**Battery spray drone for washing roofs and stands**

**Who and why**
- Cleaning contractors wash shed roofs, solar arrays and grandstands from lifts and ropes. They want a multirotor spray drone that washes with forward jets, either from its own tank or from a washer on the ground.

**Volume and cost**
- 40 aircraft a year.
- Build cost under US$16,000 each. Special tooling for the whole aircraft under US$10,000.

**Washing**
- Outermost jets at least 2.7 m apart, neighbouring jets no more than 1.15 m apart.
- Jets start outside the rotor discs, seen from above.
- Ground washer: up to 170 bar, 14 L/min, G3/8 connection. Spray fittings: G1/4.

**Flight**
- Payload 30 kg: liquid and hanging hose together.
- Dry mass target 41 kg, for two people to lift.
- Full-load hover at no more than 70 % of full thrust.
- At least 3 minutes at full load on 80 % of the battery. Packs are swapped between flights.

**Transport and handling**
- With the washing gear off and the aircraft packed, it fits a van floor 1.35 m wide and 2.3 m long.
- One person readies it without loose tools.
- It lands level at twice its loaded weight without damage.

**Environment**
- Spray, mild detergent, sun and dust, 0 to 40 °C. Electronics stay dry.
- The pilot must be able to stop the rotors from the handset and isolate the battery by hand.

**Maker**
- A small farm-machinery and drone firm with a machine shop, welding, an electronics bench and assembly. Regular suppliers cover sheet metal, castings, extrusions, composites, plastics moulding, printing, rubber, cables and coatings.

## Design

**What has to be lifted**

At the target mass the loaded aircraft weighs 41 + 30 = 71 kg, or 697 N. Hovering at 70 % of full thrust then calls for 995 N. Four rotors would have to give 249 N each, which is beyond a 34-inch propeller unit at 206 N and moves all the propulsion into a larger, dearer class. Eight would need only 124 N each, but cost two more motors, controllers and arms. I take six: 1,236 N in all.

My mass count comes out heavier than the target: frame 12.5, propulsion 10.3, tank 2.4, battery 7.6, pump 2.9, electronics 1.0, ladder 4.4, lances and plumbing 6.1, together about 47 kg before the cables. Loaded, that is 77 kg and 126 N a rotor, 61 % of full thrust. Torque follows thrust, so hover takes on average 11.6 × 126/206 = 7.1 N m from a motor rated at 7.5. Each motor drives its propeller directly, with no reducer. Its 6001 bearings have a static rating above 2 kN, against 206 N of thrust.

**Getting it into a van**

Opened, the side rotors span 2.59 m, so their arms must fold. The nose and tail arms can stay fixed: from lamp to lamp they measure 2,022 mm, and two fixed arms save two hinges and locks. Rigid propellers would have to be tied crosswise, since free to turn they reach 2,774 mm. The blades fold inboard instead, and a foam keeper holds each pair. Without one, a nose blade that swings out overruns the van floor by up to 98 mm and a left front one by 221 mm, while a left rear one strikes the front arm's blades.

The rear arms fold forward along the body. The front arms fold back and stop 25° off it, passing the rear motor pods with about 20 mm to spare. The packed width is 1,191 mm. Open, the front arms sweep 18° forward and the rear arms 20° back, and the closest discs clear by 54 mm.

**A fold without play**

Full thrust puts 206 N × 0.6 m = 124 N m on each fold. A 10 mm stainless shoulder screw runs in two bushes whose centres are 32 mm apart. If it took the whole moment, each bush would see 3.9 kN: 39 MPa on the bush and 49 MPa of shear in the pin.

An over-centre latch is quicker, but its play grows with wear. I use a threaded sleeve whose cone wedges over a tongue on the fork. It takes eight turns by hand, takes up its own wear, and a nylon-tipped screw keeps it from shaking loose. Fork, knuckle and sleeve are 7075, milled or turned. All four arms use the same three pieces, with two forks upside down.

The arms are bought carbon tube, 40 × 2 mm. At the knuckle's mouth the moment is 206 × 0.488 = 100 N m, or 46 MPa on a section modulus of 2,160 mm³. The motor pods are milled from 6061 and clamp on the tubes.

**A frame that needs no mould**

A moulded carbon tub would be light, but its tools would eat most of the tooling budget. I build the centre from 6061 box tube, sawn and jig-drilled, bonded and bolted between 2 mm laser-cut decks. Beams, arm stubs and short webs meet wall to wall, so lift passes as shear through standing walls while the decks take the bending. Small turned tubes keep the through bolts from crushing the boxes.

The same budget settles the plastics. The covers and sensor boom are printed in PA12, because injection tools can't be paid back over 40 sets. The tank is rotationally moulded HDPE: its tool is cheap, and it holds about 33 litres.

The tank hangs by its shoulders between the beams, with the battery behind it. Its centre lies 77 mm ahead of the centre of thrust, so emptying it changes the trim by 30 × 9.81 × 0.077 = 23 N m. Spread over all six rotors, that is under 7 N at the nose, or 0.4 N m, which uses up the nose motor's margin before the cables are counted.

The legs are 25 × 1.5 mm 6061 tube in milled sockets. They are bent soft and brought back to T6. Landing at twice the weight puts 378 N on each of the four knees. With the ground load at the knee, its lever from the socket is 231 mm: 87 N m, or 142 MPa, against a yield of about 240.

**Jets outside the downwash**

Three lances over 2.7 m would leave gaps of 1.35 m, so there are four. The outer pair is 2,972 mm apart and the widest gap is 1,020 mm. Hanging nozzles from the arms would put hoses across the folds and jets in the downwash. Instead a low aluminium ladder carries 1.7 m lances. Seen from above, the inner jets start about 150 mm outside the nose disc.

The ladder's rails and ends are standard 40 mm angle; its inner cross members and its brackets are laser-cut and folded. It hangs on clamps whose seats follow the bend of the legs' knees, so they can't turn or slide. The lances are 12 × 1 mm stainless tube with welded G1/4 nipples. At 170 bar their hoop stress is 17 × 10/2 = 85 MPa, against a yield of about 205. The jets push back with at most 0.233 kg/s × 184 m/s = 43 N.

Ground water enters through a G3/8 coupler and a hand valve on a brace between the skids. A mesh grip takes the hose's pull on an eye under the centre of thrust. A milled brass manifold feeds the lances. The onboard 50 bar pump joins it through a check valve, which keeps washer pressure out of the pump.

**Power and wiring**

At full throttle a motor draws 11.6 N m × 412 rad/s/0.87/51.8 V = 106 A. Six of them and the pump take 654 A, and the 22 Ah, 35C pack gives 770. Two distribution boards, one under each cover, share this, so each battery lead pair sees under 340 A on plugs good for 400 A peak.

Motor leads pass beside the hinge pin. Each folded arm holds 70 mm of slack, of which opening takes 45. In the nose and tail arms, which run under the compasses, plus and minus are twisted together. Foam seals ring the covers, slit rubber closes the cable windows, and the space between the decks drains.

**Building and servicing it**

Forks go into the stubs first. Then the frame is bonded and bolted between its decks, and legs, folding arms and pods follow. Boards, radar, camera and satellite receivers go in before the covers close. Pump, tank, battery, ladder and hoses come next, and propellers last, after the motor directions are checked. The battery lifts out once its two plugs and straps are undone. The clamps have one tapped half, so they stay set on the legs when the ladder comes off.

**Against the brief**

- Jet spread, gaps and position: met, at 2,972 mm (at least 2,700), 1,020 mm (at most 1,150) and outside every disc.
- 170 bar: met on rating, though the ground hose is rated at only 180. The surge as a valve shuts has to be worked out, or a two-braid hose fitted. The four size 015 nozzles pass 14 L/min at about 105 bar, so using the full pressure takes smaller ones. Connections are G3/8 and G1/4 as asked.
- Payload and hover: met by calculation, at 61 % of full thrust against 70, which leaves 0.7 × 1,236/9.81 − 77 = 11 kg for the cables. Thrust and motor heat are to be tested. With the cables the nose motor runs over its rated torque, so it needs a higher continuous rating, or the tank a place nearer the centre of thrust. Holding hover to half thrust would leave at most 16 kg of payload.
- Dry mass: missed, about 47 kg before the cables, against 41. Two people must lift it with the battery off, and the ladder with its lances, manifold and hoses, which are about 4 kg more: 47 − 7.6 − 4.4 − 4 = 31 kg before the cables; will the buyer take that instead?
- Endurance: 0.8 × 22 Ah at about 320 A with the pump running is 3.3 minutes by calculation, against 3, before the cables' mass. To be tested.
- Van floor: met, at 1,191 × 2,022 mm on 1,350 × 2,300, with every blade kept inboard. The 3 m ladder travels separately.
- Readying without tools: missed. Arms, locks, blades and battery need none, but refitting the ladder does. Hand screws that can't shake out must hold the brackets to the clamps from inboard, since studs facing each other would trap the ladder, and the feed and pump hoses need quick couplers. How the screws lock has to be worked out, and so does the couplers' room, as both hoses already bend close to their least radius of 75 mm.
- Landing: to be tested. The legs hold by calculation in a level landing.
- Dry electronics, heat at 40 °C, cold at 0 °C, detergent and dust: to be tested. So is sun, for which tank and sensor boom need UV-stabilised grades.
- Stopping and isolating: met, by a handset command and two hand-pulled plugs.
- Build cost and tooling: not costed. Both have to be added up against US$16,000 and US$10,000. Box-tube frame, printed covers, moulded tank and bought propulsion serve them.

The ground hose has no breakaway, because that would drop a live hose. But a snag could bring the aircraft down on someone, so the hose needs a pressure-balanced breakaway coupling on the ground side of the grip that shuts both ends as it parts. Its parting pull has to be worked out, and the ground beneath kept clear.

Some weak spots stay open. The tank hides the lowest part of the satellite receivers' sky. The front compass sits near heavy leads, so only the rear one can stand in for the two-receiver heading. Reception beside a wall and the rear compass's error under full current have to be measured; if either is poor, the receivers need masts.

The breakaway and the ladder's hand fittings are still missing from the model that follows. I hold back its release until both are in, the nose motor, ground hose, costs and tests are settled, and the buyer has answered on the lift.

design.py (build123d, millimetres) builds the pieces and their assembly, and ends with product, the parts list, where each made piece names the folder of its shop programs. Its other words: bodies: what moves as one, the first standing still; joins: how the copies of a body hold; joints: a tree, each at 0 in the pose drawn; flexible: thin and springy; stops: copies that meet at the end of a range; followers: pushed along until they touch; cables: drawn only; order: each copy with the way it comes from, and how far; show: about six seconds of the product at work; set: formed after fitting; carries: the load of its use; yearly: how many are made in a year; spec: the ratings, loads, sizes and flows of such a product; drives: what moves each axis; tools: tool points with their payload; balances: it walks, flies, swims or balances. Part 1 of 4:

FILE: design.py
"""Six-rotor spray drone with a four-lance washing ladder. X is forward, Y left, Z up."""

import math

from build123d import *


# Fasteners
CLEAR = {3: 3.4, 4: 4.5, 5: 5.5, 6: 6.6}  # clearance holes
CAP_HEAD = {3: (5.5, 2.5), 4: (7, 3), 5: (8.5, 4)}  # ISO 4762: head, key
NUT = {4: (7, 3.2, 5), 5: (8, 4.7, 6.2), 6: (10, 5.2, 7), 8: (13, 6.8, 9.2)}  # ISO 10511: flats, hexagon, height
SHOULDER = {8: (6, 11, 13, 5.5, 4), 10: (8, 13, 16, 7, 5)}  # ISO 7379: thread, its length, head, its height, key
INSERT_D, INSERT_L, CLINCH_D = {4: 5, 5: 6}, 8, 5.4  # heat-set inserts; clinch nut M4
LARGE_WASHER = (5.3, 15, 1)  # ISO 7093 M5
POD_RIVET, CLIP_RIVET = 4, 4.8  # blind rivets, ISO 15983, in holes 0.1 larger
RIVET = {4: (8.4, 0.6, 1.7, 5.8, 2.45), 4.8: (10.1, 0.7, 2, 7, 2.95)}  # head, its rim, its crown, blind end, mandrel
G14, G38, PIPE_PITCH = 13.157, 16.662, 1.337  # ISO 228 G1/4 and G3/8

# Axes
ARM_Z = 530
ROTOR_X = 955  # nose and tail rotors
ARM_L = 600  # fold to rotor
FOLD_RANGE = 110
FRONT_FOLD, FRONT_SWEEP, FRONT_FOLDED = (450, 290), 18, 83
REAR_FOLD, REAR_SWEEP, REAR_FOLDED = (-325, 280), -20, 110
PROP_D, BLADE_PIVOT = 864, 32
TUBE_D, TUBE_WALL = 40, 2
BOND = 0.1  # glue line
BOND_D = TUBE_D + 2 * BOND

# Centre frame: two beams, six stubs and six shear webs butt on each other, bonded and bolted between deck plates
BOX, BOX_WALL, DECK_T = 50, 2, 2
BEAM_W, BEAM_Y, BEAM_FRONT, BEAM_END_BOLTS = 30, 155, 328, (-241, 310)
WEB_W, WEB_L = 20, 66
FRAME_X = 32  # middle of the legs
BEAM_LOW, BEAM_HIGH = ARM_Z - BOX / 2, ARM_Z + BOX / 2
DECK_LOW, DECK_HIGH = BEAM_LOW - DECK_T, BEAM_HIGH + DECK_T
FRONT_DECK = [(256, 140, 3), (218, 140, 4), (218, 170, 4), (338, 170, 10), (457, 91, 10)]  # half outline: x, y, radius
REAR_DECK = [(-198, 140, 3), (-154, 140, 4), (-154, 170, 4), (-262, 170, 10), (-436, 80, 10)]
WINDOW_XS, WINDOW_SIZES = (357, -236), ((20, 132), (20, 112))  # cable windows in the upper decks, front and rear
ACCESS_D, BELLY_HOLE, DRAIN_D, DRAINS = 12, (338, 40), 56, ((306, 80), (-342, 68))
STUB_FROM, STUB_TO, STUB_BOLTS, STUB_GAUGE = -235, -44, (-222, -184), 15  # along the open arm, from the fold
ROOT_X, ROOT_L = 375, 145  # stubs of the nose and tail arms
TAIL_STUB_FROM, TAIL_STUB_BOLT = -118, -90  # the tail's reaches in to its webs
BUSH_L, BUSH_BOLT = 30, 20
ROOT_BOLTS = (BUSH_BOLT, ROOT_L - BUSH_L + BUSH_BOLT)
CRUSH_D, CRUSH_WALL, CRUSH_L = 8, 1.2, BOX - BOX_WALL  # tubes that bear the through bolts' load

# Legs
LEG_D, LEG_WALL, LEG_BEND, LEG_LEAN = 25, 1.5, 60, 23
LEG_TOP_X, LEG_HIP_Z, LEG_KNEE_X = 220, 385, 388
HUMP_FOOT, HUMP_TOP, HUMP_RISE = 185, 120, 100
LEG_SLANT = (LEG_HIP_Z - LEG_D / 2) / math.cos(math.radians(LEG_LEAN))
SKID_Y = BEAM_Y + LEG_SLANT * math.sin(math.radians(LEG_LEAN))
SOCKET_D, SOCKET_BORE, SOCKET_L, SOCKET_PIN = 32, 25.4, 78, 48
SOCKET_FLANGE, SOCKET_BOLT = (60, 34, 13, 8), 22
BEAM_BOLTS = [FRAME_X + end * LEG_TOP_X + side * SOCKET_BOLT for end in (-1, 1) for side in (-1, 1)]
HUMP_Y, HUMP_Z = SKID_Y - HUMP_RISE * math.sin(math.radians(LEG_LEAN)), LEG_D / 2 + HUMP_RISE * math.cos(math.radians(LEG_LEAN))
BRACE_L, BRACE_FLAT, BRACE_Z, BRACE_CLIP_Y = 574, 28, HUMP_Z - LEG_D / 2 - LEG_WALL, 200  # the ground hose hangs from it

# Fold: origin on its axis, X along the open arm, which folds toward Y
FORK_W, FORK_END, FORK_GAP, FORK_CORNER = 58, 44, 42.2, 8.5
TONGUE_L, TONGUE_W, TONGUE_R, TONGUE_TAPER = 14, 26, 30, 1 / 7
FORK_PLAN = [(STUB_TO, -TONGUE_R), (FORK_END, -TONGUE_R), (FORK_END, 10, 8), (-10, FORK_W / 2, 30), (STUB_TO, FORK_W / 2)]
SPIGOT_W, SPIGOT_L, SPIGOT_R, SPIGOT_BORE, SPIGOT_SCREWS = 45.7, 44, 3, 36, (STUB_TO - 14, STUB_TO - 34)
KNUCKLE_D, KNUCKLE_FLATS, KNUCKLE_TAIL, KNUCKLE_SEAT, KNUCKLE_END = 48, 42, -12, 46, 112
KNUCKLE_CONE, KNUCKLE_BORES, KNUCKLE_STEP = (40, 4), (26, 36), 12
COLLAR_D, LOCK_THREAD, LOCK_RELIEF, LOCK_PITCH = 45, (59, 89), 5, 2  # M48 x 2
LEAD_SLOT_W, LEAD_SLOT_END = 20, 36
FORK_FLOOR = -(KNUCKLE_D / 2 - FORK_W / 2 * math.cos(math.radians(FOLD_RANGE))) / math.sin(math.radians(FOLD_RANGE))  # its edge stops the fold
SLEEVE_D, SLEEVE_L, SLEEVE_CUP, LOCK_TRAVEL, LOCK_DRAW = 64, 28, 14, 16, 1  # the cones bind while the sleeve is still short of the fork
SLEEVE_X = FORK_END + LOCK_DRAW + LOCK_TRAVEL
CUP_R, DRAG_SCREW_Z = TONGUE_R - LOCK_DRAW * TONGUE_TAPER, 19
KNUCKLE_BOLT = SLEEVE_X + SLEEVE_L + CAP_HEAD[5][0] / 2  # its head stops the undone sleeve
PIN_D, PIN_L = 10, 60  # shoulder screw through both cheeks
PIN_BUSH = (PIN_D, 12, 10)  # wrapped bush, ISO 3547
PLUNGER_D, PLUNGER_PITCH, PLUNGER_L, BALL_D, BALL_STROKE = 10, 1.5, 19, 6, 2  # one in each cheek holds the arm folded
DETENT_R, DETENT_ANGLE, DIMPLE_D = 18, (FRONT_FOLDED + REAR_FOLDED) / 2, 4.8
BALL_OUT = (FORK_GAP - KNUCKLE_FLATS + DIMPLE_D + BALL_D) / 2 - BALL_D / math.sqrt(2)  # as it sits in a dimple

# Motor pod: origin where the shaft crosses the tube's axis, X outward
POD_D, POD_H, POD_ROOM, POD_DECK, POD_BLEND = 84, 46, 78, 4, 8.5
CLAMP_FROM, CLAMP_TO, CLAMP_THROAT, CLAMP_BORE, CLAMP_R = -92, -42, 34, TUBE_D + 0.15, POD_H / 2 - 0.2
LUG_TO, LUG_W, LUG_TOP, PINCH_X, PINCH_Z = -58, 22, 46, (-84, -67), 30
SLIT_W, SLIT_SAW, SLIT_END = 2, 80, (-66, 56)
POD_RIVET_X, POD_RIVET_GRIP = -72, 5  # sets the pod upright and keeps it on its tube
ESC_CIRCLE, ESC_BOSS, ESC_BLEND, ESC_TAP, ESC_ENTRY = 72, 10, 6.5, 8, (-12, 3)
MOTOR_CIRCLE, MOTOR_PILOT, PHASE_X, PHASE_HOLE = 50, 20, 22, 18
LAMP_THREAD, LAMP_SEAT, LAMP_STEM, LAMP_NUT = 12, 41, 10, 15  # M12 x 1
BELL_D, BELL_TOP, MOTOR_H, SHAFT_D = 104, 58, 62, 12
STATOR_D, STACK, SLOTS, POLES, BEARING_Z = 96, (22, 42), 36, 42, (4, 42)
FLUX_RING_T, FLUX_RING_LIP, FLUX_RING_Z, MAGNET_Z = 2, 0.5, (12, 45), (STACK[0] - 1, STACK[1] + 1)  # the bell's wall is steel behind the magnets
HUB_L, HUB_W, HUB_T, HUB_GAP, HUB_PLATE, HUB_SCREWS = 90, 30, 15, 13, 3, 20
BLADE_ROOT, BLADE_PIN, BLADE_PIN_L, WASHER_T, WAVE_GAP = 26, 8, 20, 0.8, 2.4
BLADE_PIN_Z = HUB_T + HUB_GAP + HUB_PLATE - BLADE_PIN_L  # the shoulder is sunk in the hub and bears the blade's pull
HUB_BLOCK, BLADE_RANGE = 2 * BLADE_PIVOT - BLADE_ROOT - 0.6, (-1, 181)  # its flanks stop the blades
HUB_Z = POD_H / 2 + MOTOR_H
BLADE_Z = HUB_Z + HUB_T + (HUB_GAP - WAVE_GAP) / 2
PROP_PITCH = 279  # 11 inches
BLADE_ROWS = [(52, 24, 8.5), (80, 40, 7.5), (125, 60, 7), (190, 58, 6), (280, 47, 4.5), (370, 35, 3), (PROP_D / 2, 20, 1.8)]  # radius, chord, thickness
KEEPER = [(-75, 142, 16), (-75, 20, 40), (-58, -58, 18), (58, -58, 18), (75, 20, 40), (75, 142, 16)]
KEEPER_T, KEEPER_WINDOW, KEEPER_GRIP, KEEPER_MOUTH, KEEPER_SLIT = 20, (126, 30), 39, 32, 3
KEEPERS = {"nose": 165, "tail": 165, "right front": 300, "left front": 300, "right rear": 190, "left rear": 190}  # from the shaft
KEEPER_PULL = 260

# Covers: x, half width, shoulder height, half width and height of the crown's edge, ridge height
COVER_WALL, BEZEL_RIM, NOSE_BEZEL, TAIL_BEZEL, TAIL_RECESS = 2, 9, 11, 3, (586, 5)  # depths; the recess's sill and depth
NOSE_COVER = [(260, 176, 586, 80, 624, 632), (341, 176, 578, 76, 622, 632), (420, 124, 580, 60, 612, 621), (472, 89, 574, 50, 586, 590)]
TAIL_COVER = [(-200, 176, 614, 85, 638, 642), (-265, 176, 604, 80, 630, 635), (-370, 122, 592, 62, 610, 615), (-443, 84, 576, 45, 586, 589)]
NOSE_BOSSES, TAIL_BOSSES = [(335, 152), (445, 62)], [(-212, 30), (-412, 60)]
NOSE_SEAM, SEAM_H, SEAM_DEEP = [(352, 603), (392, 583), (446, 564)], 1.5, 0.8  # x, z
SEAL_W, SEAL_T, SEAL_SET = 7, 6, 4.5  # closed-cell foam all round under each cover's ledge
LEDGE_Z, LEAD_SEAL_T, LEAD_SEAL_LAP, SEAL_SLIT = DECK_HIGH + SEAL_SET, 3, 4, 0.4
TRUNK_SEAL, TRUNK_SQUEEZE, TAIL_TRUNK_Y = (38, 16, 10), 1.8, 146
TRUNK_Z = LEDGE_Z + TRUNK_SEAL[1] / 2

# Tank: half outline across the aircraft as y, z, radius; stations along it as x, inset
TANK_X, TANK_WALL, TANK_SHOULDER, SHOULDER_DRAFT = 112, 3, 564.5, 1 / 200
TANK = [(45, 212, 40), (136, 236, 36), (136, 332, 36), (128, 350, 6), (128, 480, 6), (136, 498, 36),
        (136, TANK_SHOULDER, 7), (195, TANK_SHOULDER, 29), (195, 648, 34), (126, 696, 40)]
TANK_STATIONS = [(0, 0), (14, 0.4), (22, 4), (118, 6), (130, 9), (137, 15), (140, 24)]
FLUTE = [(150, 60, 0), (131, 22, 12)]  # half plan
NECK_AT, NECK_TILT, NECK_D, NECK_H, NECK_HOLE, NECK_PITCH = (146, 681), 35, 84, 20, 70, 3
NECK_SEAT, NECK_THREAD = 3, 6  # the necks are spin-welded on pads
SUMP_Z, SUMP_D, SUMP_HOLE, PROBE_AT = TANK[0][1], 44, 30, (0, -17, 26)
CAP_D, CAP_H, CAP_TOP, CAP_EDGE, CAP_RELIEF = 108, 20, 5, 4, 5
CAP_FLUTES, CAP_FLUTE_D, CAP_FLUTE_DEEP = 12, 16, 3
GASKET_T, GASKET_SET, VENT_THREAD = 3, 2, 12  # M12 x 1.5
PAD, FOOT_X, FOOT_D, FOOT_PILOT = (144, 20, 10), 86, 22, 12  # four spin-welded feet are screwed to the beams
FOOT_H = TANK_SHOULDER + (FOOT_X - FOOT_D / 2) * SHOULDER_DRAFT - BEAM_HIGH

# Battery well
BATTERY, BATTERY_X = (150, 236, 136), -117
BATTERY_SOCKET_XS, BATTERY_SOCKET_Y, BATTERY_POLE, BATTERY_PIN = (26, -34), 72, 13, 10
TRAY_X, TRAY_L, TRAY_HALF, TRAY_EDGE, TRAY_FLOOR, TRAY_BOLTS = -100, 100, 122, 168, 412, 38
TRAY_WINDOW, BATTERY_FEET, FOOT_HOLE = (56, 120, 10), (60, 150), 12.5
SHEET_T, SHEET_R = 2, 2
BULKHEAD_X, BULKHEAD_HALF, BULKHEAD_DROP, BULKHEAD_TAB = -33, 138, 50, 40
GROMMET_D = 20

# Electrics
VOLTS = 51.8  # 14 cells
TRUNK_D, ARM_LEAD_D, PUMP_LEAD_D, BUS_D, SIGNAL_D, COAX_D = 9, 5.5, 3.5, 5, 3, 2  # 6, 8 and 14 AWG; sheathed multicores
BOARD, BOARD_HOLES, BOARD_XS, STANDOFF_D, STANDOFF_H = (68, 150, 2.5), (48, 138), (299, -294), 4.2, 16
BOARD_R, BOARD_SCREW, BOARD_Z = 4, 3.2, BEAM_HIGH + STANDOFF_H
CONNECTORS = {  # keyed, lying on the board; mouths as x, y, heading
    "Inlet": dict(socket=32, plug=34, width=40, height=18, pitch=18, pin=8, mouths=[(0, 73, 90)]),
    "Motor": dict(socket=27, plug=18, width=23, height=12, pitch=12, pin=6, mouths=[(22, -28, 0), (22, 0, 0), (22, 28, 0)]),
    "Pump": dict(socket=18, plug=15, width=16, height=8.4, pitch=7.2, pin=3, mouths=[(26, -57, 0)]),
    "Avionics": dict(socket=13, plug=8, width=10.2, height=5.2, pitch=5, pin=2, mouths=[(34, 52, 0)]),
}
BUS_RISERS, VIDEO_RISER, AERIAL_RISER = (-47, -14), 14, 50  # y in the windows
SENSOR_RISERS = {"flow": -16.5, "radar": -11.5, "pump": 11.5, "level": 16.5}
BEAM_GROMMETS, TRUNK_CLIP_XS, TRUNK_RIVET_Z = (291, -226), (20, 170), 8
DAMPER_X, DAMPERS, DAMPER_H, AVIONICS_TRAY = 416, (56, 88), 10, (68, 100)
CONTROLLER, MODULE, SIGNAL_PLUG, PORT_PITCH = (46, 64, 18), (44, 30, 14), (6, 9, 5), 12
POWER_MODULE_AT, SIGNAL_HUB_AT, RECEIVER_AT, AERIAL_AT = (346, 100), (-220, -106), (-308, -100), (-209, 95)
GNSS_XS, GNSS_D, GNSS_POST_Y, GNSS_POST_H, GNSS_PLATE_T = (398, -350), 42, 58, 20, 1.5  # close under the covers' crowns, away from the tank
BOOM_X, BOOM_Z, BOOM_W, BOOM_WALL, BOOM_SCREWS = (384, 552), (458, 490), 44, 2.5, [(425, 34), (447, 34)]
CHIN, CHIN_Z, BOOM_SIDE_SCREW = [(412, 118, 4), (457, 89, 10)], 480, (546, 481)
CAMERA_X, SENSOR_SCREW_Y = 410, 16

# Pump
PUMP_X, PUMP_Z, PUMP_PLATE_T, PUMP_SLOT = 314, 333, 4, 58
PUMP_POSTS, PUMP_SCREWS, POST_D, POST_TAP = [(56, 0), (-42, 52), (-42, -52)], (30, 72), 10, 13
ISOLATOR_D, ISOLATOR_NECK, ISOLATOR_BORE, ISOLATOR_LIP = 15, 10, 7, 5
POST_Z = PUMP_Z + ISOLATOR_LIP + 1
PUMP_PLATE = [(-53, 63, 10), (10, 63, 30), (67, 12, 10)]
PUMP_INLET, PUMP_OUTLET = (-34, 0, -94), (24, 26, -76)

# Ladder
ANGLE, ANGLE_T, MEMBER_T, RAIL_TOP, LADDER_W = 40, 2, 1.5, 73, 3000
RAIL_XS, RAIL_L, RAIL_ROWS = (445, -400), 2956, (-11, -29)  # front faces; bolt rows behind them
END_MEMBER_X, CORNER_BOLT_Y, END_CLIPS = (-480, 450), 1469, (-360, 0, 365)
CROSS_X, CROSS_L, CROSS_Y = (sum(RAIL_XS) - ANGLE) / 2, RAIL_XS[0] - RAIL_XS[1] + ANGLE, 525
CROSS_WEB = CROSS_L - 2 * ANGLE - 4
DOUBLER, DOUBLER_BOLTS = (200, 38, 3), (-86, -34, 34, 86)
BRACKET_T, BRACKET_R, BRACKET_Y, BRACKET_BOLTS, BRACKET_EAR = 3, 4, 198, (208, 230, 252), (46, 10)  # the ear's width at the clamp, and its edge below the screws
BRACKET_LIP, BRACKET_RELIEF = 16, 4  # the ear's depth at the rail, and the rear pad's step behind the bend
BRACKET_FOLD = 90 - LEG_LEAN
BRACKET_SETBACK = (BRACKET_R + BRACKET_T) * math.tan(math.radians(BRACKET_FOLD) / 2)
FRONT_BRACKET = dict(top=RAIL_TOP - ANGLE_T, pad=(409, 442), end=1)
REAR_BRACKET = dict(top=RAIL_TOP + BRACKET_T, pad=(-402, -438), end=-1)
BRACKET_REACH = (FRONT_BRACKET["pad"][1], RAIL_XS[1] + 3)  # the ear runs on under the front rail, and up to the rear one
SADDLE, SADDLE_BOLT, SADDLE_GAP, SADDLE_ANGLE = (46, 16, 15), 18, 1, 30  # split clamps on the knees, so far below their foremost point
SADDLE_RELIEF = 4.5  # the screws' plain shanks reach into the saddle
LANCE_CLIP, TRUNK_CLIP = (12, 14), (18, 17)  # P-clips: bundle, reach of the screw
CLIP_BAND, CLIP_LINER, CLIP_LEGS = 0.8, 1.5, 1.8
CLIP_RIVET_GRIP = CLIP_LEGS + BOX_WALL

# Lances and plumbing
LANCE_D, LANCE_WALL, LANCE_FROM, LANCE_L = 12, 1, -496, 1700
NIPPLE_L, NIPPLE_HEX, NIPPLE_THREAD, NIPPLE_SPIGOT, NIPPLE_BORE = 22, (14, 6), 13, 4, 7  # welded into each end
LANCE_RISE = LANCE_CLIP[0] / 2 + CLIP_LINER + CLIP_BAND
INNER_LANCE, OUTER_LANCE = (510, RAIL_TOP + MEMBER_T + LANCE_RISE), (1486, RAIL_TOP - LANCE_RISE)
CROSS_BOLT_Y = INNER_LANCE[0] - LANCE_CLIP[1]
MANIFOLD_X, MANIFOLD_Z, MANIFOLD_L, MANIFOLD_BOLT = (-22, 10), (-12, 10), 144, -9  # about its gallery
PORT_BOSS, GALLERY_WALL, MANIFOLD_R = 20, 7, 5.5
PORTS, PORT_DEEP, PORT_DRILL, PORT_DRILLED, PORT_BORE, GALLERY_D = (-51, -17, 17, 51), 14.5, 11.8, 17, 6, 8  # a 19 mm spanner goes between the tails
HOSE, SUPPLY_HOSE, SUCTION_HOSE = (13, 6, 75), (16, 10, 90), (18, 12, 60)  # outside, bore, least bend radius (EN 857)
TAIL_L, TAIL_GRIP, ENGAGED = 36, 22, 12
VALVE_Y, VALVE_DIP, VALVE_L, VALVE_W, COUPLER_L, CHECK_L = -140, 30, 64, 30, 96, 34
VALVE_SCREW, VALVE_TAP, VALVE_SEAT = 10.5, 8.5, 3
EYE_D, EYE_WIRE, GRIP_X, GRIP_Y, BAIL_D = 36, 8, (-70, -210), 48, 3
ELBOW_Z, ELBOW_ANGLE, ELBOW_L = 92, 123, 22  # the sump's outlet

CUT = Mode.SUBTRACT


# Features

def both(spots):
    """Each spot and its mirror image across the aircraft."""
    return [(x, side * y) for x, y in spots for side in (-1, 1)]


def grid(dx, dy, x=0):
    return both([(x - dx / 2, dy / 2), (x + dx / 2, dy / 2)])


def bolt_circle(d):
    return grid(d / math.sqrt(2), d / math.sqrt(2))


def whole(half):
    """A plan outline from its left half."""
    return half + [(x, -y, r) for x, y, r in half[::-1]]


def across(half):
    """A cross outline from its left half."""
    return half + [(-y, z, r) for y, z, r in half[::-1] if y]


def rounded(before, at, after, r):
    """Start, middle and end of the arc that rounds a corner."""
    a, b = (before - at).normalized(), (after - at).normalized()
    half = math.acos(a.dot(b)) / 2
    return [at + a * r / math.tan(half), at + (a + b).normalized() * (r / math.sin(half) - r), at + b * r / math.tan(half)] if r else [at]


def outline(corners, plane=Plane.XY):
    """A sketch through corners (u, v) or (u, v, radius)."""
    ends = [rounded(Vector(before[:2]), Vector(corner[:2]), Vector(after[:2]), sum(corner[2:])) for before, corner, after in zip(corners[-1:] + corners, corners, corners[1:] + corners[:1])]
    with BuildSketch(plane) as sketch:
        with BuildLine():
            for this, following in zip(ends, ends[1:] + ends[:1]):
                if len(this) == 3:
                    ThreePointArc(*this)
                Line(this[-1], following[0])
        make_face()
    return sketch.sketch


def inset(corners, by):
    """Anticlockwise rounded corners, moved inward."""
    moved = []
    for before, (u, v, r), after in zip(corners[-1:] + corners, corners, corners[1:] + corners[:1]):
        a, b = (Vector(u, v) - Vector(before[:2])).normalized(), (Vector(after[:2]) - Vector(u, v)).normalized()
        shift = (a + b) * by / (1 + a.dot(b))
        moved.append((u - shift.Y, v + shift.X, r and r - math.copysign(by, a.cross(b).Z)))
    return moved


def block(xs, ys, zs, mode=Mode.ADD):
    """A box between limits; a single size is centred."""
    limits = [sorted(s) if isinstance(s, tuple) else (-s / 2, s / 2) for s in (xs, ys, zs)]
    with Locations(tuple(low for low, _ in limits)):
        Box(*(high - low for low, high in limits), align=Align.MIN, mode=mode)


def rod(d, start, end, spots=((0, 0),), axis="z", mode=Mode.ADD):
    """Cylinders along an axis; spots give the other two coordinates."""
    k = "xyz".index(axis)
    with Locations(*[(*spot[:k], (start + end) / 2, *spot[k:]) for spot in spots]):
        Cylinder(d / 2, abs(end - start), rotation=[(0, 90, 0), (90, 0, 0), (0, 0, 0)][k], mode=mode)


def hole(d, start, end, spots=((0, 0),), axis="z"):
    rod(d, start, end, spots, axis, CUT)


def turned(profile, mode=Mode.ADD):
    """A body of revolution about Z from (radius, z)."""
    revolve(outline(profile, Plane.XZ), Axis.Z, mode=mode)


def hexagon(flats, low, high, mode=Mode.ADD):
    with BuildSketch(Plane.XY.offset(low)) as sketch:
        RegularPolygon(flats / 2, 6, major_radius=False)
    extrude(sketch.sketch, high - low, mode=mode)


def slab(length, width, radius, low, high, at=(0, 0), mode=Mode.ADD):
    with BuildSketch(Plane.XY.offset(low)) as sketch:
        with Locations(at):
            RectangleRounded(length, width, radius)
    extrude(sketch.sketch, high - low, mode=mode)


def box_bar(start, end, width, mitre=0):
    """Box tube along X; a mitre moves its start forward on the left."""
    slant = width / 2 * math.tan(math.radians(mitre))
    extrude(outline([(start - slant, -width / 2), (end, -width / 2), (end, width / 2), (start + slant, width / 2)]), BOX / 2, both=True)
    block((start - width, end), width - 2 * BOX_WALL, BOX - 2 * BOX_WALL, CUT)


def polar(r, angle):
    return r * math.cos(math.radians(angle)), r * math.sin(math.radians(angle))


# Frames of the arms and legs

def fold_frame(pivot, sweep, side):
    """The fork's frame. Two of the four forks lie upside down, so that all fold toward the tank."""
    hand = side if sweep > 0 else -side
    return Pos(pivot[0], side * pivot[1], ARM_Z) * Rot(0, 0, side * (90 - sweep)) * Rot(0 if hand > 0 else 180, 0, 0)


def stub_bolts(pivot, sweep):
    return [tuple((fold_frame(pivot, sweep, side) * Pos(x, y)).position)[:2] for side in (-1, 1) for x, y in both([(s, STUB_GAUGE) for s in STUB_BOLTS])]


def beside_stub(pivot, sweep, y, ahead):
    """x of a line that runs beside a left stub's axis."""
    return pivot[0] + (y - pivot[1]) * math.tan(math.radians(sweep)) + ahead / math.cos(math.radians(sweep))


def web_frames(front):
    """Webs join each arm's stub to the nose or tail stub, and the beams to the front stubs."""
    pivot, sweep, end = (FRONT_FOLD, FRONT_SWEEP, 1) if front else (REAR_FOLD, REAR_SWEEP, -1)
    inner, outer, frames = BOX / 2 + BOND, BEAM_Y - (BEAM_W + WEB_W) / 2 - BOND, []
    for side in (-1, 1):
        frames.append(Pos(beside_stub(pivot, sweep, inner, end * (inner + WEB_W / 2)), side * inner, ARM_Z) * Rot(*fold_frame(pivot, sweep, side).orientation))
        if front:
            frames.append(Pos(beside_stub(pivot, sweep, outer, -inner), side * outer, ARM_Z) * Rot(0, 0, 180) * Rot(180 * (side > 0), 0, 0))
    return frames


def on_leg(u, v, out=0):
    """A point of the left leg's leaning plane: u forward of its middle, v up from the skid, out off the plane."""
    s, c = math.sin(math.radians(LEG_LEAN)), math.cos(math.radians(LEG_LEAN))
    return Vector(FRAME_X + u, SKID_Y - v * s + out * c, LEG_D / 2 + v * c + out * s)


def leg_corners():
    half = [(LEG_TOP_X, LEG_SLANT), (LEG_KNEE_X, 0), (HUMP_FOOT, 0), (HUMP_TOP, HUMP_RISE)]
    bends = [on_leg(u, v) - Vector(FRAME_X, 0, 0) for u, v in half + [(-u, v) for u, v in half[::-1]]]
    return [Vector(LEG_TOP_X, BEAM_Y, DECK_LOW), *bends, Vector(-LEG_TOP_X, BEAM_Y, DECK_LOW)]


def saddle_point(reach):
    """u and v on the ray through a knee's clamp, reach beyond the tube's axis."""
    centre = LEG_KNEE_X - LEG_BEND / math.tan(math.atan2(LEG_SLANT, LEG_KNEE_X - LEG_TOP_X) / 2)
    forward, down = polar(LEG_BEND + reach, SADDLE_ANGLE)
    return centre + forward, LEG_BEND - down


def on_board(name, front=None):
    """The frames of a connector's mouths, on the bare board or in the aircraft."""
    board = Pos() if front is None else Pos(BOARD_XS[not front], 0, BOARD_Z + BOARD[2])
    return [board * Pos(x, y) * Rot(0, 0, angle) for x, y, angle in CONNECTORS[name]["mouths"]]


def board_pins(name):
    """Plus and minus of each socket."""
    c = CONNECTORS[name]
    return [[point(mouth, -c["socket"] * 2 / 3, pole * c["pitch"] / 2)[:2] for pole in (1, -1)] for mouth in on_board(name)]


def plug_end(name, front, pole, number=0):
    c = CONNECTORS[name]
    return point(on_board(name, front)[number], c["plug"], pole * c["pitch"] / 2, c["height"] / 2)


BEAM_REAR = beside_stub(REAR_FOLD, REAR_SWEEP, BEAM_Y, BOX / 2 + BOND)


# Centre frame

def beam_holes():
    return [(x, 0) for x in (*BEAM_BOLTS, *BEAM_END_BOLTS, TRAY_X - TRAY_BOLTS, TRAY_X + TRAY_BOLTS, TANK_X - FOOT_X, TANK_X + FOOT_X)]


def make_side_beam(side):
    with BuildPart() as beam:
        box_bar(BEAM_REAR, BEAM_FRONT, BEAM_W, side * REAR_SWEEP)
        hole(CLEAR[5], -BOX, 0, beam_holes())
        hole(CRUSH_D + 0.2, 0, BOX, beam_holes())
        if side > 0:  # the battery leads are clipped on outside
            hole(CLIP_RIVET + 0.1, 0, BEAM_W, [(x, TRUNK_RIVET_Z) for x in TRUNK_CLIP_XS], "y")
        else:  # bus and video leads run inside
            hole(GROMMET_D, 0, BEAM_W, [(x, 0) for x in BEAM_GROMMETS], "y")
    return beam.part


def deck_bolts(front):
    """The bolts with nuts that pass through both decks."""
    spots = stub_bolts(FRONT_FOLD, FRONT_SWEEP) if front else stub_bolts(REAR_FOLD, REAR_SWEEP)
    spots += [(ROOT_X + BUSH_BOLT, 0)] if front else [(-ROOT_X - x, 0) for x in (BUSH_BOLT, TAIL_STUB_BOLT)]
    return spots + both([(BEAM_END_BOLTS[front], BEAM_Y)]) + [point(web, WEB_L / 2)[:2] for web in web_frames(front)]


def standoff_spots(front):
    return grid(*BOARD_HOLES, BOARD_XS[not front]) + both([(GNSS_XS[not front], GNSS_POST_Y)])


def make_deck(front, upper):
    posts = [(PUMP_X + x, y) for x, y in PUMP_POSTS]
    with BuildPart() as deck:
        extrude(outline(whole(FRONT_DECK if front else REAR_DECK)), DECK_T, dir=(0, 0, 1))
        hole(CLEAR[5], 0, DECK_T, deck_bolts(front) + both([(x, BEAM_Y) for x in BEAM_BOLTS if (x > 0) == front]))
        hole(CLEAR[4] if upper else ACCESS_D, 0, DECK_T, both(NOSE_BOSSES if front else TAIL_BOSSES))  # cover screws, driven through the lower deck
        if upper:
            slab(*WINDOW_SIZES[not front], 8, 0, DECK_T, (WINDOW_XS[not front], 0), CUT)
            hole(STANDOFF_D, 0, DECK_T, standoff_spots(front))
        else:
            hole(DRAIN_D, 0, DECK_T, both([DRAINS[not front]]))
        if upper and front:
            hole(CLEAR[5], 0, DECK_T, posts[1:])
            hole(CLEAR[4], 0, DECK_T, grid(*DAMPERS, DAMPER_X))
        elif front:
            hole(BELLY_HOLE[1], 0, DECK_T, [(BELLY_HOLE[0], 0)])  # leads of pump and sensors
            hole(CLEAR[5], 0, DECK_T, posts)
            hole(CLINCH_D, 0, DECK_T, both(BOOM_SCREWS))
        elif not upper:
            hole(6.5, 0, DECK_T, both([AERIAL_AT]))  # SMA bulkhead sockets
    return deck.part


def make_arm_stub():
    with BuildPart() as stub:
        box_bar(STUB_FROM, STUB_TO, BOX)
        hole(CLEAR[5], -BOX, BOX, both([(x, STUB_GAUGE) for x in STUB_BOLTS + SPIGOT_SCREWS]))
        hole(CRUSH_D + 0.2, 0, BOX, both([(x, STUB_GAUGE) for x in STUB_BOLTS]))
    return stub.part


def make_crush_tube():
    return make_ring(CRUSH_D - 2 * CRUSH_WALL, CRUSH_D, CRUSH_L)


def make_deck_spacer():
    return make_ring(CRUSH_D - 2 * CRUSH_WALL, CRUSH_D, BOX)


def make_root_stub():
    with BuildPart() as stub:
        box_bar(0, ROOT_L, BOX)
        hole(CLEAR[5], -BOX, BOX, [(x, 0) for x in ROOT_BOLTS])
    return stub.part


def make_tail_stub():
    with BuildPart() as stub:
        box_bar(TAIL_STUB_FROM, ROOT_L, BOX)
        hole(CLEAR[5], -BOX, BOX, [(x, 0) for x in (TAIL_STUB_BOLT, *ROOT_BOLTS)])
        hole(CRUSH_D + 0.2, 0, BOX, [(TAIL_STUB_BOLT, 0)])
    return stub.part


def make_web(sweep):
    with BuildPart() as web:
        box_bar(0, WEB_L, WEB_W, -abs(sweep))
        hole(CLEAR[5], -BOX, 0, [(WEB_L / 2, 0)])
        hole(CRUSH_D + 0.2, 0, BOX, [(WEB_L / 2, 0)])
    return web.part


def make_root_bush():
    """Two are bonded on a fixed arm's tube and into its stub, where they bear on all four walls."""
    with BuildPart() as bush:
        with BuildSketch(Plane.YZ):
            RectangleRounded(SPIGOT_W, SPIGOT_W, SPIGOT_R)
            Circle(BOND_D / 2, mode=CUT)
        extrude(amount=BUSH_L)
        hole(CLEAR[5], -BOX, BOX, [(BUSH_BOLT, 0)])
    return bush.part


def make_leg_socket():
    length, width, thick, corner = SOCKET_FLANGE
    with BuildPart() as socket:
        slab(length, width, corner, -thick, 0)
        rod(SOCKET_D, -SOCKET_L, -thick)
        hole(SOCKET_BORE, -SOCKET_L, 0)
        chamfer(socket.edges().group_by(Axis.Z)[0], 0.8)
        hole(5, -thick, 0, [(-SOCKET_BOLT, 0), (SOCKET_BOLT, 0)])
        hole(CLEAR[5], -SOCKET_D, SOCKET_D, [(0, -SOCKET_PIN)], "x")
    return socket.part


def make_leg():
    corners = leg_corners()
    with BuildPart() as leg:
        with BuildLine() as path:
            FilletPolyline(*corners, radius=LEG_BEND)
        with BuildSketch(Plane(corners[0])):
            Circle(LEG_D / 2)
            Circle(LEG_D / 2 - LEG_WALL, mode=CUT)
        sweep(path=path.line)
        hole(CLEAR[5], -LEG_KNEE_X, LEG_KNEE_X, [(BEAM_Y, DECK_LOW - SOCKET_PIN)], "x")
        hole(CLEAR[5], HUMP_Z - LEG_D, HUMP_Z + LEG_D, [(0, HUMP_Y)])
    return leg.part


def brace_holes():
    """y, diameter and forward lean of each."""
    return [(-HUMP_Y, CLEAR[5], 0), *[(VALVE_Y + side * VALVE_SCREW, CLEAR[5], VALVE_DIP) for side in (-1, 1)], (0, CLEAR[6], 0), (BRACE_CLIP_Y, CLEAR[5], 0), (HUMP_Y, CLEAR[5], 0)]


def make_hose_brace():
    """Leg tube with its ends pressed flat."""
    flat, width = BRACE_L / 2 - BRACE_FLAT, math.pi * (LEG_D - LEG_WALL) / 2 + LEG_WALL
    full = flat - 1.2 * LEG_D
    with BuildPart() as brace:
        with BuildSketch(Plane.XZ.offset(flat)):
            SlotOverall(width, 2 * LEG_WALL)
        extrude(amount=BRACE_FLAT)
        for wall, mode in ((0, Mode.ADD), (LEG_WALL, CUT)):
            with BuildSketch(Plane.XZ.offset(full)):
                Circle(LEG_D / 2 - wall)
            with BuildSketch(Plane.XZ.offset(flat)):
                SlotOverall(width - 2 * wall, max(2 * (LEG_WALL - wall), 0.4))
            loft(mode=mode)
            rod(LEG_D - 2 * wall, -full, 0, axis="y", mode=mode)
        mirror(about=Plane.XZ)
        for y, d, lean in brace_holes():
            with Locations(Pos(0, y) * Rot(0, lean, 0)):
                Cylinder(d / 2, 2 * LEG_D, mode=CUT)
    return brace.part


def make_battery_tray():
    t, r, y = SHEET_T, SHEET_R, TRAY_HALF
    half = [(y + t, TRAY_FLOOR - t, r + t), (y + t, BEAM_LOW - t, r), (TRAY_EDGE, BEAM_LOW - t, 0), (TRAY_EDGE, BEAM_LOW, 0), (y, BEAM_LOW, r + t), (y, TRAY_FLOOR, r)]
    with BuildPart() as tray:
        extrude(outline(across(half), Plane.YZ), TRAY_L / 2, both=True)
        slab(*TRAY_WINDOW, TRAY_FLOOR - t, TRAY_FLOOR, mode=CUT)
        hole(FOOT_HOLE, TRAY_FLOOR - t, TRAY_FLOOR, grid(*BATTERY_FEET))
        hole(CLEAR[5], BEAM_LOW - t, BEAM_LOW, grid(2 * TRAY_BOLTS, 2 * BEAM_Y))
    return tray.part


def make_bulkhead():
    """Parts the tank's well from the battery's"""
    t, r = SHEET_T, SHEET_R
    side = [(0, -BULKHEAD_DROP), (0, t, r + t), (-BULKHEAD_TAB, t), (-BULKHEAD_TAB, 0), (-t, 0, r), (-t, -BULKHEAD_DROP)]
    with BuildPart() as wall:
        extrude(outline(side, Plane.XZ), BULKHEAD_HALF, both=True)
        block((-BULKHEAD_TAB, -4 * t), 2 * TRAY_EDGE, (0, t))
        block((-BULKHEAD_TAB, 0), 2 * TRAY_HALF, (-3 * t, t), CUT)
        hole(CLEAR[5], 0, t, both([(TRAY_X + TRAY_BOLTS - BULKHEAD_X, BEAM_Y)]))
    return wall.part


def make_avionics_tray():
    with BuildPart() as tray:
        slab(*AVIONICS_TRAY, 6, 0, DECK_T)
        hole(CLEAR[4], 0, DECK_T, grid(*DAMPERS))
    return tray.part


def make_gnss_plate():
    """The receiver's ground plane."""
    r = GNSS_D / 2 + 3
    with BuildPart() as plate:
        extrude(outline(whole([(-r, r / 2, 20), (-6, GNSS_POST_Y + 6, 6), (6, GNSS_POST_Y + 6, 6), (r, r / 2, 20)])), GNSS_PLATE_T, dir=(0, 0, 1))
        hole(CLEAR[3], 0, GNSS_PLATE_T, both([(0, GNSS_POST_Y)]))
    return plate.part


def make_power_board():
    with BuildPart() as board:
        slab(*BOARD[:2], BOARD_R, 0, BOARD[2])
        hole(BOARD_SCREW, 0, BOARD[2], grid(*BOARD_HOLES))
        for name, connector in CONNECTORS.items():
            hole(connector["pin"], 0, BOARD[2], sum(board_pins(name), []))
    return board.part


def make_pump_plate():
    with BuildPart() as plate:
        extrude(outline(whole(PUMP_PLATE)), PUMP_PLATE_T, dir=(0, 0, 1))
        hole(PUMP_SLOT, 0, PUMP_PLATE_T)
        block((PUMP_PLATE[0][0], 0), PUMP_SLOT, (0, PUMP_PLATE_T), CUT)
        hole(CLEAR[5], 0, PUMP_PLATE_T, grid(*PUMP_SCREWS))
        hole(ISOLATOR_NECK, 0, PUMP_PLATE_T, PUMP_POSTS)
    return plate.part


def make_pump_post():
    length = DECK_LOW - POST_Z
    with BuildPart() as post:
        rod(POST_D, 0, length)
        chamfer(post.edges().filter_by(GeomType.CIRCLE), 0.5)
        for face, way in ((0, 1), (length, -1)):
            hole(5, face, face + way * POST_TAP)
            hole(4.2, face, face + way * (POST_TAP + 3))
    return post.part


# Folds

DETENT, DIMPLES = polar(DETENT_R, DETENT_ANGLE), both([polar(DETENT_R, DETENT_ANGLE - FRONT_FOLDED)])


def make_hinge_fork():
    with BuildPart() as fork:
        with BuildSketch(Plane.YZ.offset(STUB_TO)):
            RectangleRounded(SPIGOT_W, SPIGOT_W, SPIGOT_R)
        extrude(amount=-SPIGOT_L)
        chamfer(fork.edges().group_by(Axis.X)[0], 0.8)
        extrude(outline(FORK_PLAN), FORK_W / 2, both=True)
        gap = [(FORK_FLOOR, -FORK_GAP / 2, FORK_CORNER), (FORK_END, -FORK_GAP / 2), (FORK_END, FORK_GAP / 2), (FORK_FLOOR, FORK_GAP / 2, FORK_CORNER)]
        extrude(outline(gap, Plane.XZ.offset(KNUCKLE_D / 2)), FORK_W, dir=(0, 1, 0), mode=CUT)  # the wall that is left stops the arm open
        with BuildPart():  # the sleeve's cone wedges this tongue against the knuckle
            tip = FORK_END + TONGUE_L
            revolve(outline([(FORK_END, 0), (tip, 0), (tip, TONGUE_R - TONGUE_L * TONGUE_TAPER), (FORK_END, TONGUE_R)]), Axis.X)
            block((FORK_END, tip), (-TONGUE_R - 1, -KNUCKLE_D / 2), TONGUE_W, Mode.INTERSECT)
        hole(SPIGOT_BORE, STUB_TO - SPIGOT_L, FORK_FLOOR + FORK_CORNER, axis="x")
        hole(PIN_D, -FORK_W, FORK_W)
        hole(PLUNGER_D, -FORK_W, FORK_W, [DETENT])
        hole(5, -FORK_W, FORK_W, both([(x, STUB_GAUGE) for x in SPIGOT_SCREWS]))
    return fork.part


KNUCKLE = [(KNUCKLE_TAIL, KNUCKLE_CONE[0] / 2), (KNUCKLE_CONE[1], KNUCKLE_D / 2), (LOCK_THREAD[1] - 1.5, KNUCKLE_D / 2), (LOCK_THREAD[1], COLLAR_D / 2),
           (KNUCKLE_END - 0.8, COLLAR_D / 2), (KNUCKLE_END, COLLAR_D / 2 - 0.8)]
KNUCKLE_INSIDE = [(KNUCKLE_END, BOND_D / 2 + 0.5), (KNUCKLE_END - 0.5, BOND_D / 2), (KNUCKLE_SEAT + 3, BOND_D / 2), (KNUCKLE_SEAT + 3, KNUCKLE_BORES[1] / 2),
                  (KNUCKLE_STEP, KNUCKLE_BORES[1] / 2), (KNUCKLE_STEP, KNUCKLE_BORES[0] / 2)]
TUBE_FROM = KNUCKLE_INSIDE[2][0]


def make_knuckle():
    with BuildPart() as knuckle:
        revolve(outline([*KNUCKLE, *KNUCKLE_INSIDE, (KNUCKLE_TAIL, KNUCKLE_BORES[0] / 2)]), Axis.X)
        with BuildSketch():  # thread relief
            with Locations((LOCK_THREAD[0], COLLAR_D / 2)):
                Rectangle(LOCK_RELIEF, LOCK_RELIEF, align=(Align.MAX, Align.MIN))
        revolve(axis=Axis.X, mode=CUT)
        for side in (-1, 1):
            block((KNUCKLE_TAIL, KNUCKLE_SEAT), KNUCKLE_D, (side * KNUCKLE_FLATS / 2, side * KNUCKLE_D), CUT)
            with Locations(*[(x, y, side * KNUCKLE_FLATS / 2) for x, y in DIMPLES]):
                Cone(DIMPLE_D, 0, DIMPLE_D, rotation=(180 * (side > 0), 0, 0), mode=CUT)
        with BuildSketch(Plane.XZ):  # the leads leave here when the arm is folded
            SlotOverall(2 * LEAD_SLOT_END, LEAD_SLOT_W)
        extrude(amount=-KNUCKLE_D, mode=CUT)
        hole(PIN_BUSH[1], -KNUCKLE_D, KNUCKLE_D)
        hole(CLEAR[5], -KNUCKLE_D, KNUCKLE_D, [(KNUCKLE_BOLT, 0)])
    return knuckle.part


SLEEVE = [(SLEEVE_D / 2 - 0.4, 0), (SLEEVE_D / 2, 0.4), (SLEEVE_D / 2, SLEEVE_CUP), (SLEEVE_D / 2 - 5, SLEEVE_L)]
CUP = [(CUP_R, 0), (CUP_R - SLEEVE_CUP * TONGUE_TAPER, SLEEVE_CUP)]


def make_lock_sleeve():
    with BuildPart() as sleeve:
        turned([*SLEEVE, (KNUCKLE_D / 2, SLEEVE_L), (KNUCKLE_D / 2, SLEEVE_CUP), *CUP[::-1]])
        hole(4, 0, SLEEVE_D, [(0, DRAG_SCREW_Z)], "x")  # a nylon tip drags on the thread, so that the sleeve can't shake loose
    return sleeve.part


# Motor pods and propellers

def pod_plan():
    with BuildSketch() as plan:
        Circle(POD_D / 2)
        Rectangle(-CLAMP_FROM, POD_H, align=(Align.MAX, Align.CENTER))
        fillet(plan.vertices().filter_by(lambda v: CLAMP_TO < v.X < 0), POD_BLEND)
        split(bisect_by=Plane.YZ.offset(LAMP_SEAT), keep=Keep.BOTTOM)
    return plan.sketch


def pod_room():
    with BuildSketch() as room:
        Circle(POD_ROOM / 2)
        with Locations(*bolt_circle(ESC_CIRCLE)):
            Circle(ESC_BOSS / 2, mode=CUT)
        fillet(room.vertices().filter_by(lambda v: abs(v.Y) > 1 and math.hypot(v.X, v.Y) > POD_ROOM / 2 - 0.01), ESC_BLEND)
    return room.sketch


def clamp_section():
    with BuildSketch() as section:
        Circle(CLAMP_R)
        Rectangle(LUG_W, LUG_TOP + 1, align=(Align.CENTER, Align.MIN))
        fillet(section.vertices().filter_by(lambda v: 1 < v.Y < LUG_TOP), POD_BLEND)
    return section.sketch


def make_motor_mount():
    top = POD_H / 2
    with BuildPart() as mount:
        extrude(pod_plan(), top, both=True)
        block((CLAMP_FROM, LUG_TO), LUG_W, (top, LUG_TOP))
        with BuildSketch(Plane.YZ.offset(CLAMP_FROM)):
            Rectangle(2 * POD_D, 2 * POD_D)
            add(clamp_section(), mode=CUT)
        extrude(amount=CLAMP_TO - CLAMP_FROM - 1, mode=CUT)
        extrude(Pos(0, 0, -top) * pod_room(), POD_H - POD_DECK, mode=CUT)  # for the speed controller
        hole(CLAMP_BORE, CLAMP_FROM, CLAMP_TO, axis="x")
        chamfer(mount.edges().group_by(Axis.X)[0].filter_by(lambda e: e.is_closed), 0.5)
        hole(CLAMP_THROAT, CLAMP_TO, -MOTOR_CIRCLE / 2, axis="x")
        with BuildSketch(Plane.XZ):  # sawn slit
            with Locations((SLIT_END[0] - SLIT_SAW / 2, SLIT_END[1])):
                SlotCenterToCenter(SLIT_SAW, SLIT_SAW)
        extrude(amount=SLIT_W / 2, both=True, mode=CUT)
        hole(CLEAR[4], 0, LUG_W, [(x, PINCH_Z) for x in PINCH_X], "y")
        hole(4, -LUG_W, 0, [(x, PINCH_Z) for x in PINCH_X], "y")
        hole(MOTOR_PILOT, 0, top)
        hole(PHASE_HOLE, 0, top, [(PHASE_X, 0)])
        hole(CLEAR[4], 0, top, bolt_circle(MOTOR_CIRCLE))
        hole(3, -top, ESC_TAP - top, bolt_circle(ESC_CIRCLE))
        hole(2.5, -top, ESC_TAP + 2 - top, bolt_circle(ESC_CIRCLE))
        hole(LAMP_THREAD, 0, POD_D, axis="x")
        hole(POD_RIVET + 0.1, -top, 0, [(POD_RIVET_X, 0)])
    return mount.part


def make_propeller_hub():
    with BuildPart() as hub:
        with BuildSketch():
            SlotOverall(HUB_L, HUB_W, rotation=90)
        extrude(amount=HUB_T)
        block(HUB_W, HUB_BLOCK, (HUB_T, HUB_T + HUB_GAP))
        hole(SHAFT_D, 0, HUB_T + HUB_GAP)
        hole(CLEAR[4], 0, HUB_T + HUB_GAP, grid(HUB_SCREWS, HUB_SCREWS))
        hole(6, 0, HUB_T, both([(0, BLADE_PIVOT)]))
        hole(BLADE_PIN, BLADE_PIN_Z, HUB_T, both([(0, BLADE_PIVOT)]))
    return hub.part


def make_hub_plate():
    with BuildPart() as plate:
        with BuildSketch():
            SlotOverall(HUB_L, HUB_W, rotation=90)
        extrude(amount=HUB_PLATE)
        hole(SHAFT_D, 0, HUB_PLATE)
        hole(CLEAR[4], 0, HUB_PLATE, grid(HUB_SCREWS, HUB_SCREWS))
        hole(BLADE_PIN, 0, HUB_PLATE, both([(0, BLADE_PIVOT)]))
    return plate.part


def make_blade_keeper():
    with BuildPart() as keeper:
        extrude(outline(KEEPER), KEEPER_T)
        slab(*KEEPER_WINDOW, 6, 0, KEEPER_T, (0, BLADE_Z + 3), CUT)
        hole(KEEPER_GRIP, 0, KEEPER_T)
        block((0, KEEPER_WINDOW[0]), KEEPER_MOUTH, (0, KEEPER_T), CUT)
        block((0, KEEPER_WINDOW[0]), (BLADE_Z - KEEPER_SLIT / 2, BLADE_Z + KEEPER_SLIT / 2), (0, KEEPER_T), CUT)  # the blades slip through
    return keeper.part


# Covers and tank

def cover_section(row, wall=0, shift=0):
    x, width, shoulder, crown, edge, ridge = row
    corners = across([(width, DECK_LOW - 2 * wall, 0), (width, shoulder, 14), (crown, edge, 70), (0, ridge, 200)])
    return outline(inset(corners, wall), Plane.YZ.offset(x + shift))


def cover_panel(row, sill, wall=0):
    """The outline of a recess in an end wall."""
    x, width, shoulder, crown, edge, _ = row
    return outline(inset(across([(width, sill - BEZEL_RIM, 14), (width, shoulder, 14), (crown, edge, 70)]), BEZEL_RIM - wall), Plane.YZ.offset(x))


def seal_plan(front, by=0):
    """The deck's edge under a cover, moved inward."""
    deck, end, x = (FRONT_DECK, 1, NOSE_COVER[0][0]) if front else (REAR_DECK, -1, TAIL_COVER[0][0])
    return outline(inset(whole([(x - 2 * end, deck[3][1], 8), *deck[3:]])[::-end], by))


def trunk_seal_frame(front):
    """Where the battery leads enter a cover: Z outward, Y up."""
    spot, out = ((BOARD_XS[0], NOSE_COVER[0][1] - TRUNK_SEAL[2] - 1), 180) if front else ((TAIL_COVER[0][0] - TRUNK_SEAL[2] / 2, TAIL_TRUNK_Y), 90)
    return Pos(*spot, TRUNK_Z) * Rot(0, 0, out) * Rot(90, 0, 0)

def make_cover(front):
    rows, end, bezel = (NOSE_COVER, 1, NOSE_BEZEL) if front else (TAIL_COVER, -1, TAIL_BEZEL)
    pivot, sweep_angle, bosses = (FRONT_FOLD, FRONT_SWEEP, NOSE_BOSSES) if front else (REAR_FOLD, REAR_SWEEP, TAIL_BOSSES)
    back, tip, notch, w, (gland_w, gland_h, gland_t) = rows[0][0], rows[-1][0], BOX + 2, COVER_WALL, TRUNK_SEAL
    with BuildPart() as room:
        loft([cover_section(row, w, end * w * k) for row, k in zip(rows, (1, 0, 0, -1))], ruled=True)
        with BuildPart(mode=CUT):  # the ledge that presses the seal
            block((back, tip), 2 * rows[0][1], (LEDGE_Z, LEDGE_Z + w))
            extrude(Pos(0, 0, LEDGE_Z) * seal_plan(front, SEAL_W - 2), w, both=True, mode=CUT)
        rod(11, DECK_HIGH, rows[0][-1], both(bosses), mode=CUT)
        block((tip - end * (bezel + w), tip), 2 * rows[0][1], (0, rows[0][-1]), CUT)
        with Locations(trunk_seal_frame(front) * Pos(0, w / 2, gland_t / 2)):
            Box(gland_w + 2 * w, gland_h + w, gland_t, mode=CUT)
        if not front:
            extrude(cover_panel(rows[0], TAIL_RECESS[0], w), TAIL_RECESS[1] + w, both=True, mode=CUT)
    with BuildPart() as cover:
        loft([cover_section(row) for row in rows], ruled=True)
        if front:
            with BuildPart(mode=CUT):  # a seam along each shoulder
                extrude(outline(NOSE_SEAM + [(x, z + SEAM_H) for x, z in NOSE_SEAM[::-1]], Plane.XZ), rows[0][1], both=True)
                loft([cover_section(row, SEAM_DEEP) for row in rows], ruled=True, mode=CUT)
        else:
            extrude(cover_panel(rows[0], TAIL_RECESS[0]), TAIL_RECESS[1], both=True, mode=CUT)
        add(room.part, mode=CUT)
        extrude(cover_panel(rows[-1], DECK_LOW - BEZEL_RIM), bezel, both=True, mode=CUT)
        hole(INSERT_D[4], DECK_HIGH, DECK_HIGH + INSERT_L + 2, both(bosses))
        block((back - end, back + end * 4), 2 * (rows[0][1] - w) - 1, (DECK_LOW - 1, LEDGE_Z), CUT)
        block((tip - end * (bezel + 2 * w), tip + end), notch, (DECK_LOW - 1, BEAM_HIGH + 1), CUT)
        for side in (-1, 1):
            with Locations(Pos(0, 0, -4) * fold_frame(pivot, sweep_angle, side) * Pos(STUB_TO - 80, 0)):
                Box(150, notch, notch + 8, mode=CUT)
        with Locations(trunk_seal_frame(front) * Pos(0, gland_h / 2 - TRUNK_SQUEEZE, gland_t / 2)):  # it comes down over the leads' seal and squeezes it
            Box(gland_w - 2 * TRUNK_SQUEEZE, 2 * BOX, 2 * gland_t, align=(Align.CENTER, Align.MAX, Align.CENTER), mode=CUT)
    return cover.part


def make_cover_seal(front):
    with BuildPart() as seal:
        extrude(seal_plan(front), SEAL_T, dir=(0, 0, 1))
        extrude(seal_plan(front, SEAL_W), SEAL_T, dir=(0, 0, 1), mode=CUT)
    return seal.part


def risers(front):
    """y and diameter of each lead that comes up through a deck's window."""
    leads = [(plug_end("Motor", front, pole, k)[1], ARM_LEAD_D if pole else SIGNAL_D) for k in range(3) for pole in (-1, 0, 1)] + [(BUS_RISERS[not front], BUS_D)]
    if front:
        return leads + [(plug_end("Pump", front, pole)[1], PUMP_LEAD_D) for pole in (-1, 1)] + [(y, SIGNAL_D) for y in SENSOR_RISERS.values()]
    return leads + [(VIDEO_RISER, SIGNAL_D), (-AERIAL_RISER, COAX_D), (AERIAL_RISER, COAX_D)]


def make_lead_seal(front):
    """Shuts a deck's window. The plugs are pushed through its slit, which then takes a bead of sealant"""
    (length, width), leads = WINDOW_SIZES[not front], risers(front)
    with BuildPart() as seal:
        slab(length + 2 * LEAD_SEAL_LAP, width + 2 * LEAD_SEAL_LAP, 10, 0, LEAD_SEAL_T)
        block(SEAL_SLIT, (min(leads)[0], max(leads)[0]), (0, LEAD_SEAL_T), CUT)
        for y, d in leads:
            hole(d, 0, LEAD_SEAL_T, [(0, y)])
    return seal.part


def make_trunk_seal():
    """Slit, to go over the made-up battery leads"""
    width, height, thick = TRUNK_SEAL
    with BuildPart() as seal:
        block(width, height, (0, thick))
        for x in (-CONNECTORS["Inlet"]["pitch"] / 2, CONNECTORS["Inlet"]["pitch"] / 2):
            hole(TRUNK_D, 0, thick, [(x, 0)])
            block((x - SEAL_SLIT / 2, x + SEAL_SLIT / 2), (-height, 0), (0, thick), CUT)
    return seal.part


def make_sensor_boom():
    (rear, front), (low, high), w = BOOM_X, BOOM_Z, BOOM_WALL
    with BuildPart() as boom:
        extrude(outline(whole(CHIN), Plane.XY.offset(CHIN_Z)), DECK_LOW - CHIN_Z, dir=(0, 0, 1))  # the chin under the nose cover
        extrude(outline(inset(whole(CHIN)[::-1], 1.5), Plane.XY.offset(CHIN_Z + 1.5)), DECK_LOW - CHIN_Z, dir=(0, 0, 1), mode=CUT)
        block((rear, CHIN[0][0] + 2), 2 * CHIN[0][1] - 12, (CHIN_Z + 1.5, DECK_LOW), CUT)
        hole(ACCESS_D, CHIN_Z, DECK_LOW, both(NOSE_BOSSES[1:]))
        with BuildSketch(Plane.YZ.offset(rear)):
            with Locations((0, (low + high) / 2)):
                RectangleRounded(BOOM_W, high - low, 3)
        extrude(amount=front - rear)
        for x, y in BOOM_SCREWS:
            slab(12, 2 * y + 12, 5.5, CHIN_Z, high, (x, 0))
        rod(11, high, DECK_LOW, both(BOOM_SCREWS))
        block((rear, front - 10), BOOM_W - 2 * w, (low + w, high - w), CUT)
        rod(8, low, low + 10, both([(CAMERA_X - 16, SENSOR_SCREW_Y)]))
        hole(2.3, low, low + 9, both([(CAMERA_X - 16, SENSOR_SCREW_Y)]))
        hole(2.3, front - 9, front, [(side * SENSOR_SCREW_Y, (low + high) / 2) for side in (-1, 1)], "x")
        for side in (-1, 1):
            hole(2.3, side * BOOM_W / 2, side * (BOOM_W / 2 - 11), [BOOM_SIDE_SCREW], "y")
        hole(12, front - 10, front, [(0, (low + high) / 2)], "x")
        hole(12, low, low + w, [(CAMERA_X, 0)])
        hole(CLEAR[4], low, DECK_LOW, both(BOOM_SCREWS))
    return boom.part


def neck_frames():
    """The two filler necks and the sump's, with thread and opening."""
    fillers = [(Pos(0, side * NECK_AT[0], NECK_AT[1]) * Rot(-side * NECK_TILT, 0, 0), NECK_D, NECK_HOLE) for side in (-1, 1)]
    return [*fillers, (Pos(0, 0, SUMP_Z) * Rot(180, 0, 0), SUMP_D, SUMP_HOLE)]


def tank_form(wall=0):
    """The tank's outside, or with a wall its inside."""
    plan = [(x, -by, 0) for x, by in TANK_STATIONS[::-1]]
    stations = inset(across([(plan[0][0], -100, 0), *plan]), wall)[1:-1]
    # The shoulders stay level but for their draft, and lie on the whole of the pads.
    halves = [[(y, z + (z == TANK_SHOULDER) * (max(by, -TANK_STATIONS[3][1]) + abs(x) * SHOULDER_DRAFT), r) for y, z, r in TANK] for x, by, _ in across(plan)]
    with BuildPart() as form:
        loft([outline(inset(across(half), -by), Plane.YZ.offset(x)) for half, (x, by, _) in zip(halves, stations)], ruled=True)
        for turn in (0, 180):  # a flute stiffens each end face
            extrude(Rot(0, 0, turn) * outline(inset(whole(FLUTE), -wall)), 2 * TANK_SHOULDER, dir=(0, 0, 1), mode=CUT)
        for frame, d, _ in neck_frames():
            pad = [(-wall, -45, 0), (d / 2 + 24, -45, 0), (d / 2 + 6, NECK_SEAT, 6), (-wall, NECK_SEAT, 0)]
            with BuildPart(mode=Mode.PRIVATE) as boss:
                turned(inset(pad, wall))
            add(frame * boss.part)
    return form.part


def make_tank():
    with BuildPart() as tank:
        add(tank_form())
        add(tank_form(TANK_WALL), mode=CUT)
        for frame, _, opening in neck_frames():
            with Locations(frame * Pos(0, 0, NECK_SEAT)):
                Cylinder(opening / 2, 4 * TANK_WALL, mode=CUT)
        hole(FOOT_PILOT, BEAM_HIGH, BEAM_HIGH + FOOT_H + 2 * TANK_WALL, grid(2 * FOOT_X, 2 * BEAM_Y))
    return tank.part


def make_neck(d, opening):
    r, pilot, foot = d / 2, opening / 2 - 0.1, NECK_SEAT - TANK_WALL
    with BuildPart() as neck:
        turned([(0, NECK_H), (r - 1.5, NECK_H), (r, NECK_H - 1.5), (r, NECK_SEAT), (pilot, NECK_SEAT), (pilot, foot), (0, foot)])
        hole(opening - 2 * TANK_WALL, foot, NECK_H)
    return neck.part


def cap_plan():
    with BuildSketch() as plan:
        Circle(CAP_D / 2 + 0.5)
        with PolarLocations((CAP_D + CAP_FLUTE_D) / 2 - CAP_FLUTE_DEEP, CAP_FLUTES):
            Circle(CAP_FLUTE_D / 2, mode=CUT)
    return plan.sketch


def make_tank_cap():
    with BuildPart() as cap:
        rod(CAP_D, CAP_TOP - CAP_H, CAP_TOP)
        chamfer(cap.edges().group_by(Axis.Z)[-1], CAP_EDGE)
        hole(NECK_D, CAP_TOP - CAP_H, 0)
        hole(NECK_D + 1, -CAP_RELIEF, 0)  # thread relief, which keeps the gasket
        hole(VENT_THREAD, 0, CAP_TOP)
        extrude(cap_plan(), CAP_H, both=True, mode=Mode.INTERSECT)  # finger flutes
    return cap.part


def make_ring(bore, outside, height):
    with BuildPart() as ring:
        rod(outside, 0, height)
        hole(bore, 0, height)
    return ring.part


def make_cap_gasket():
    """Closed-cell sponge, which a hand squeezes to its seat."""
    return make_ring(NECK_HOLE + 2, NECK_D - 1, GASKET_T)
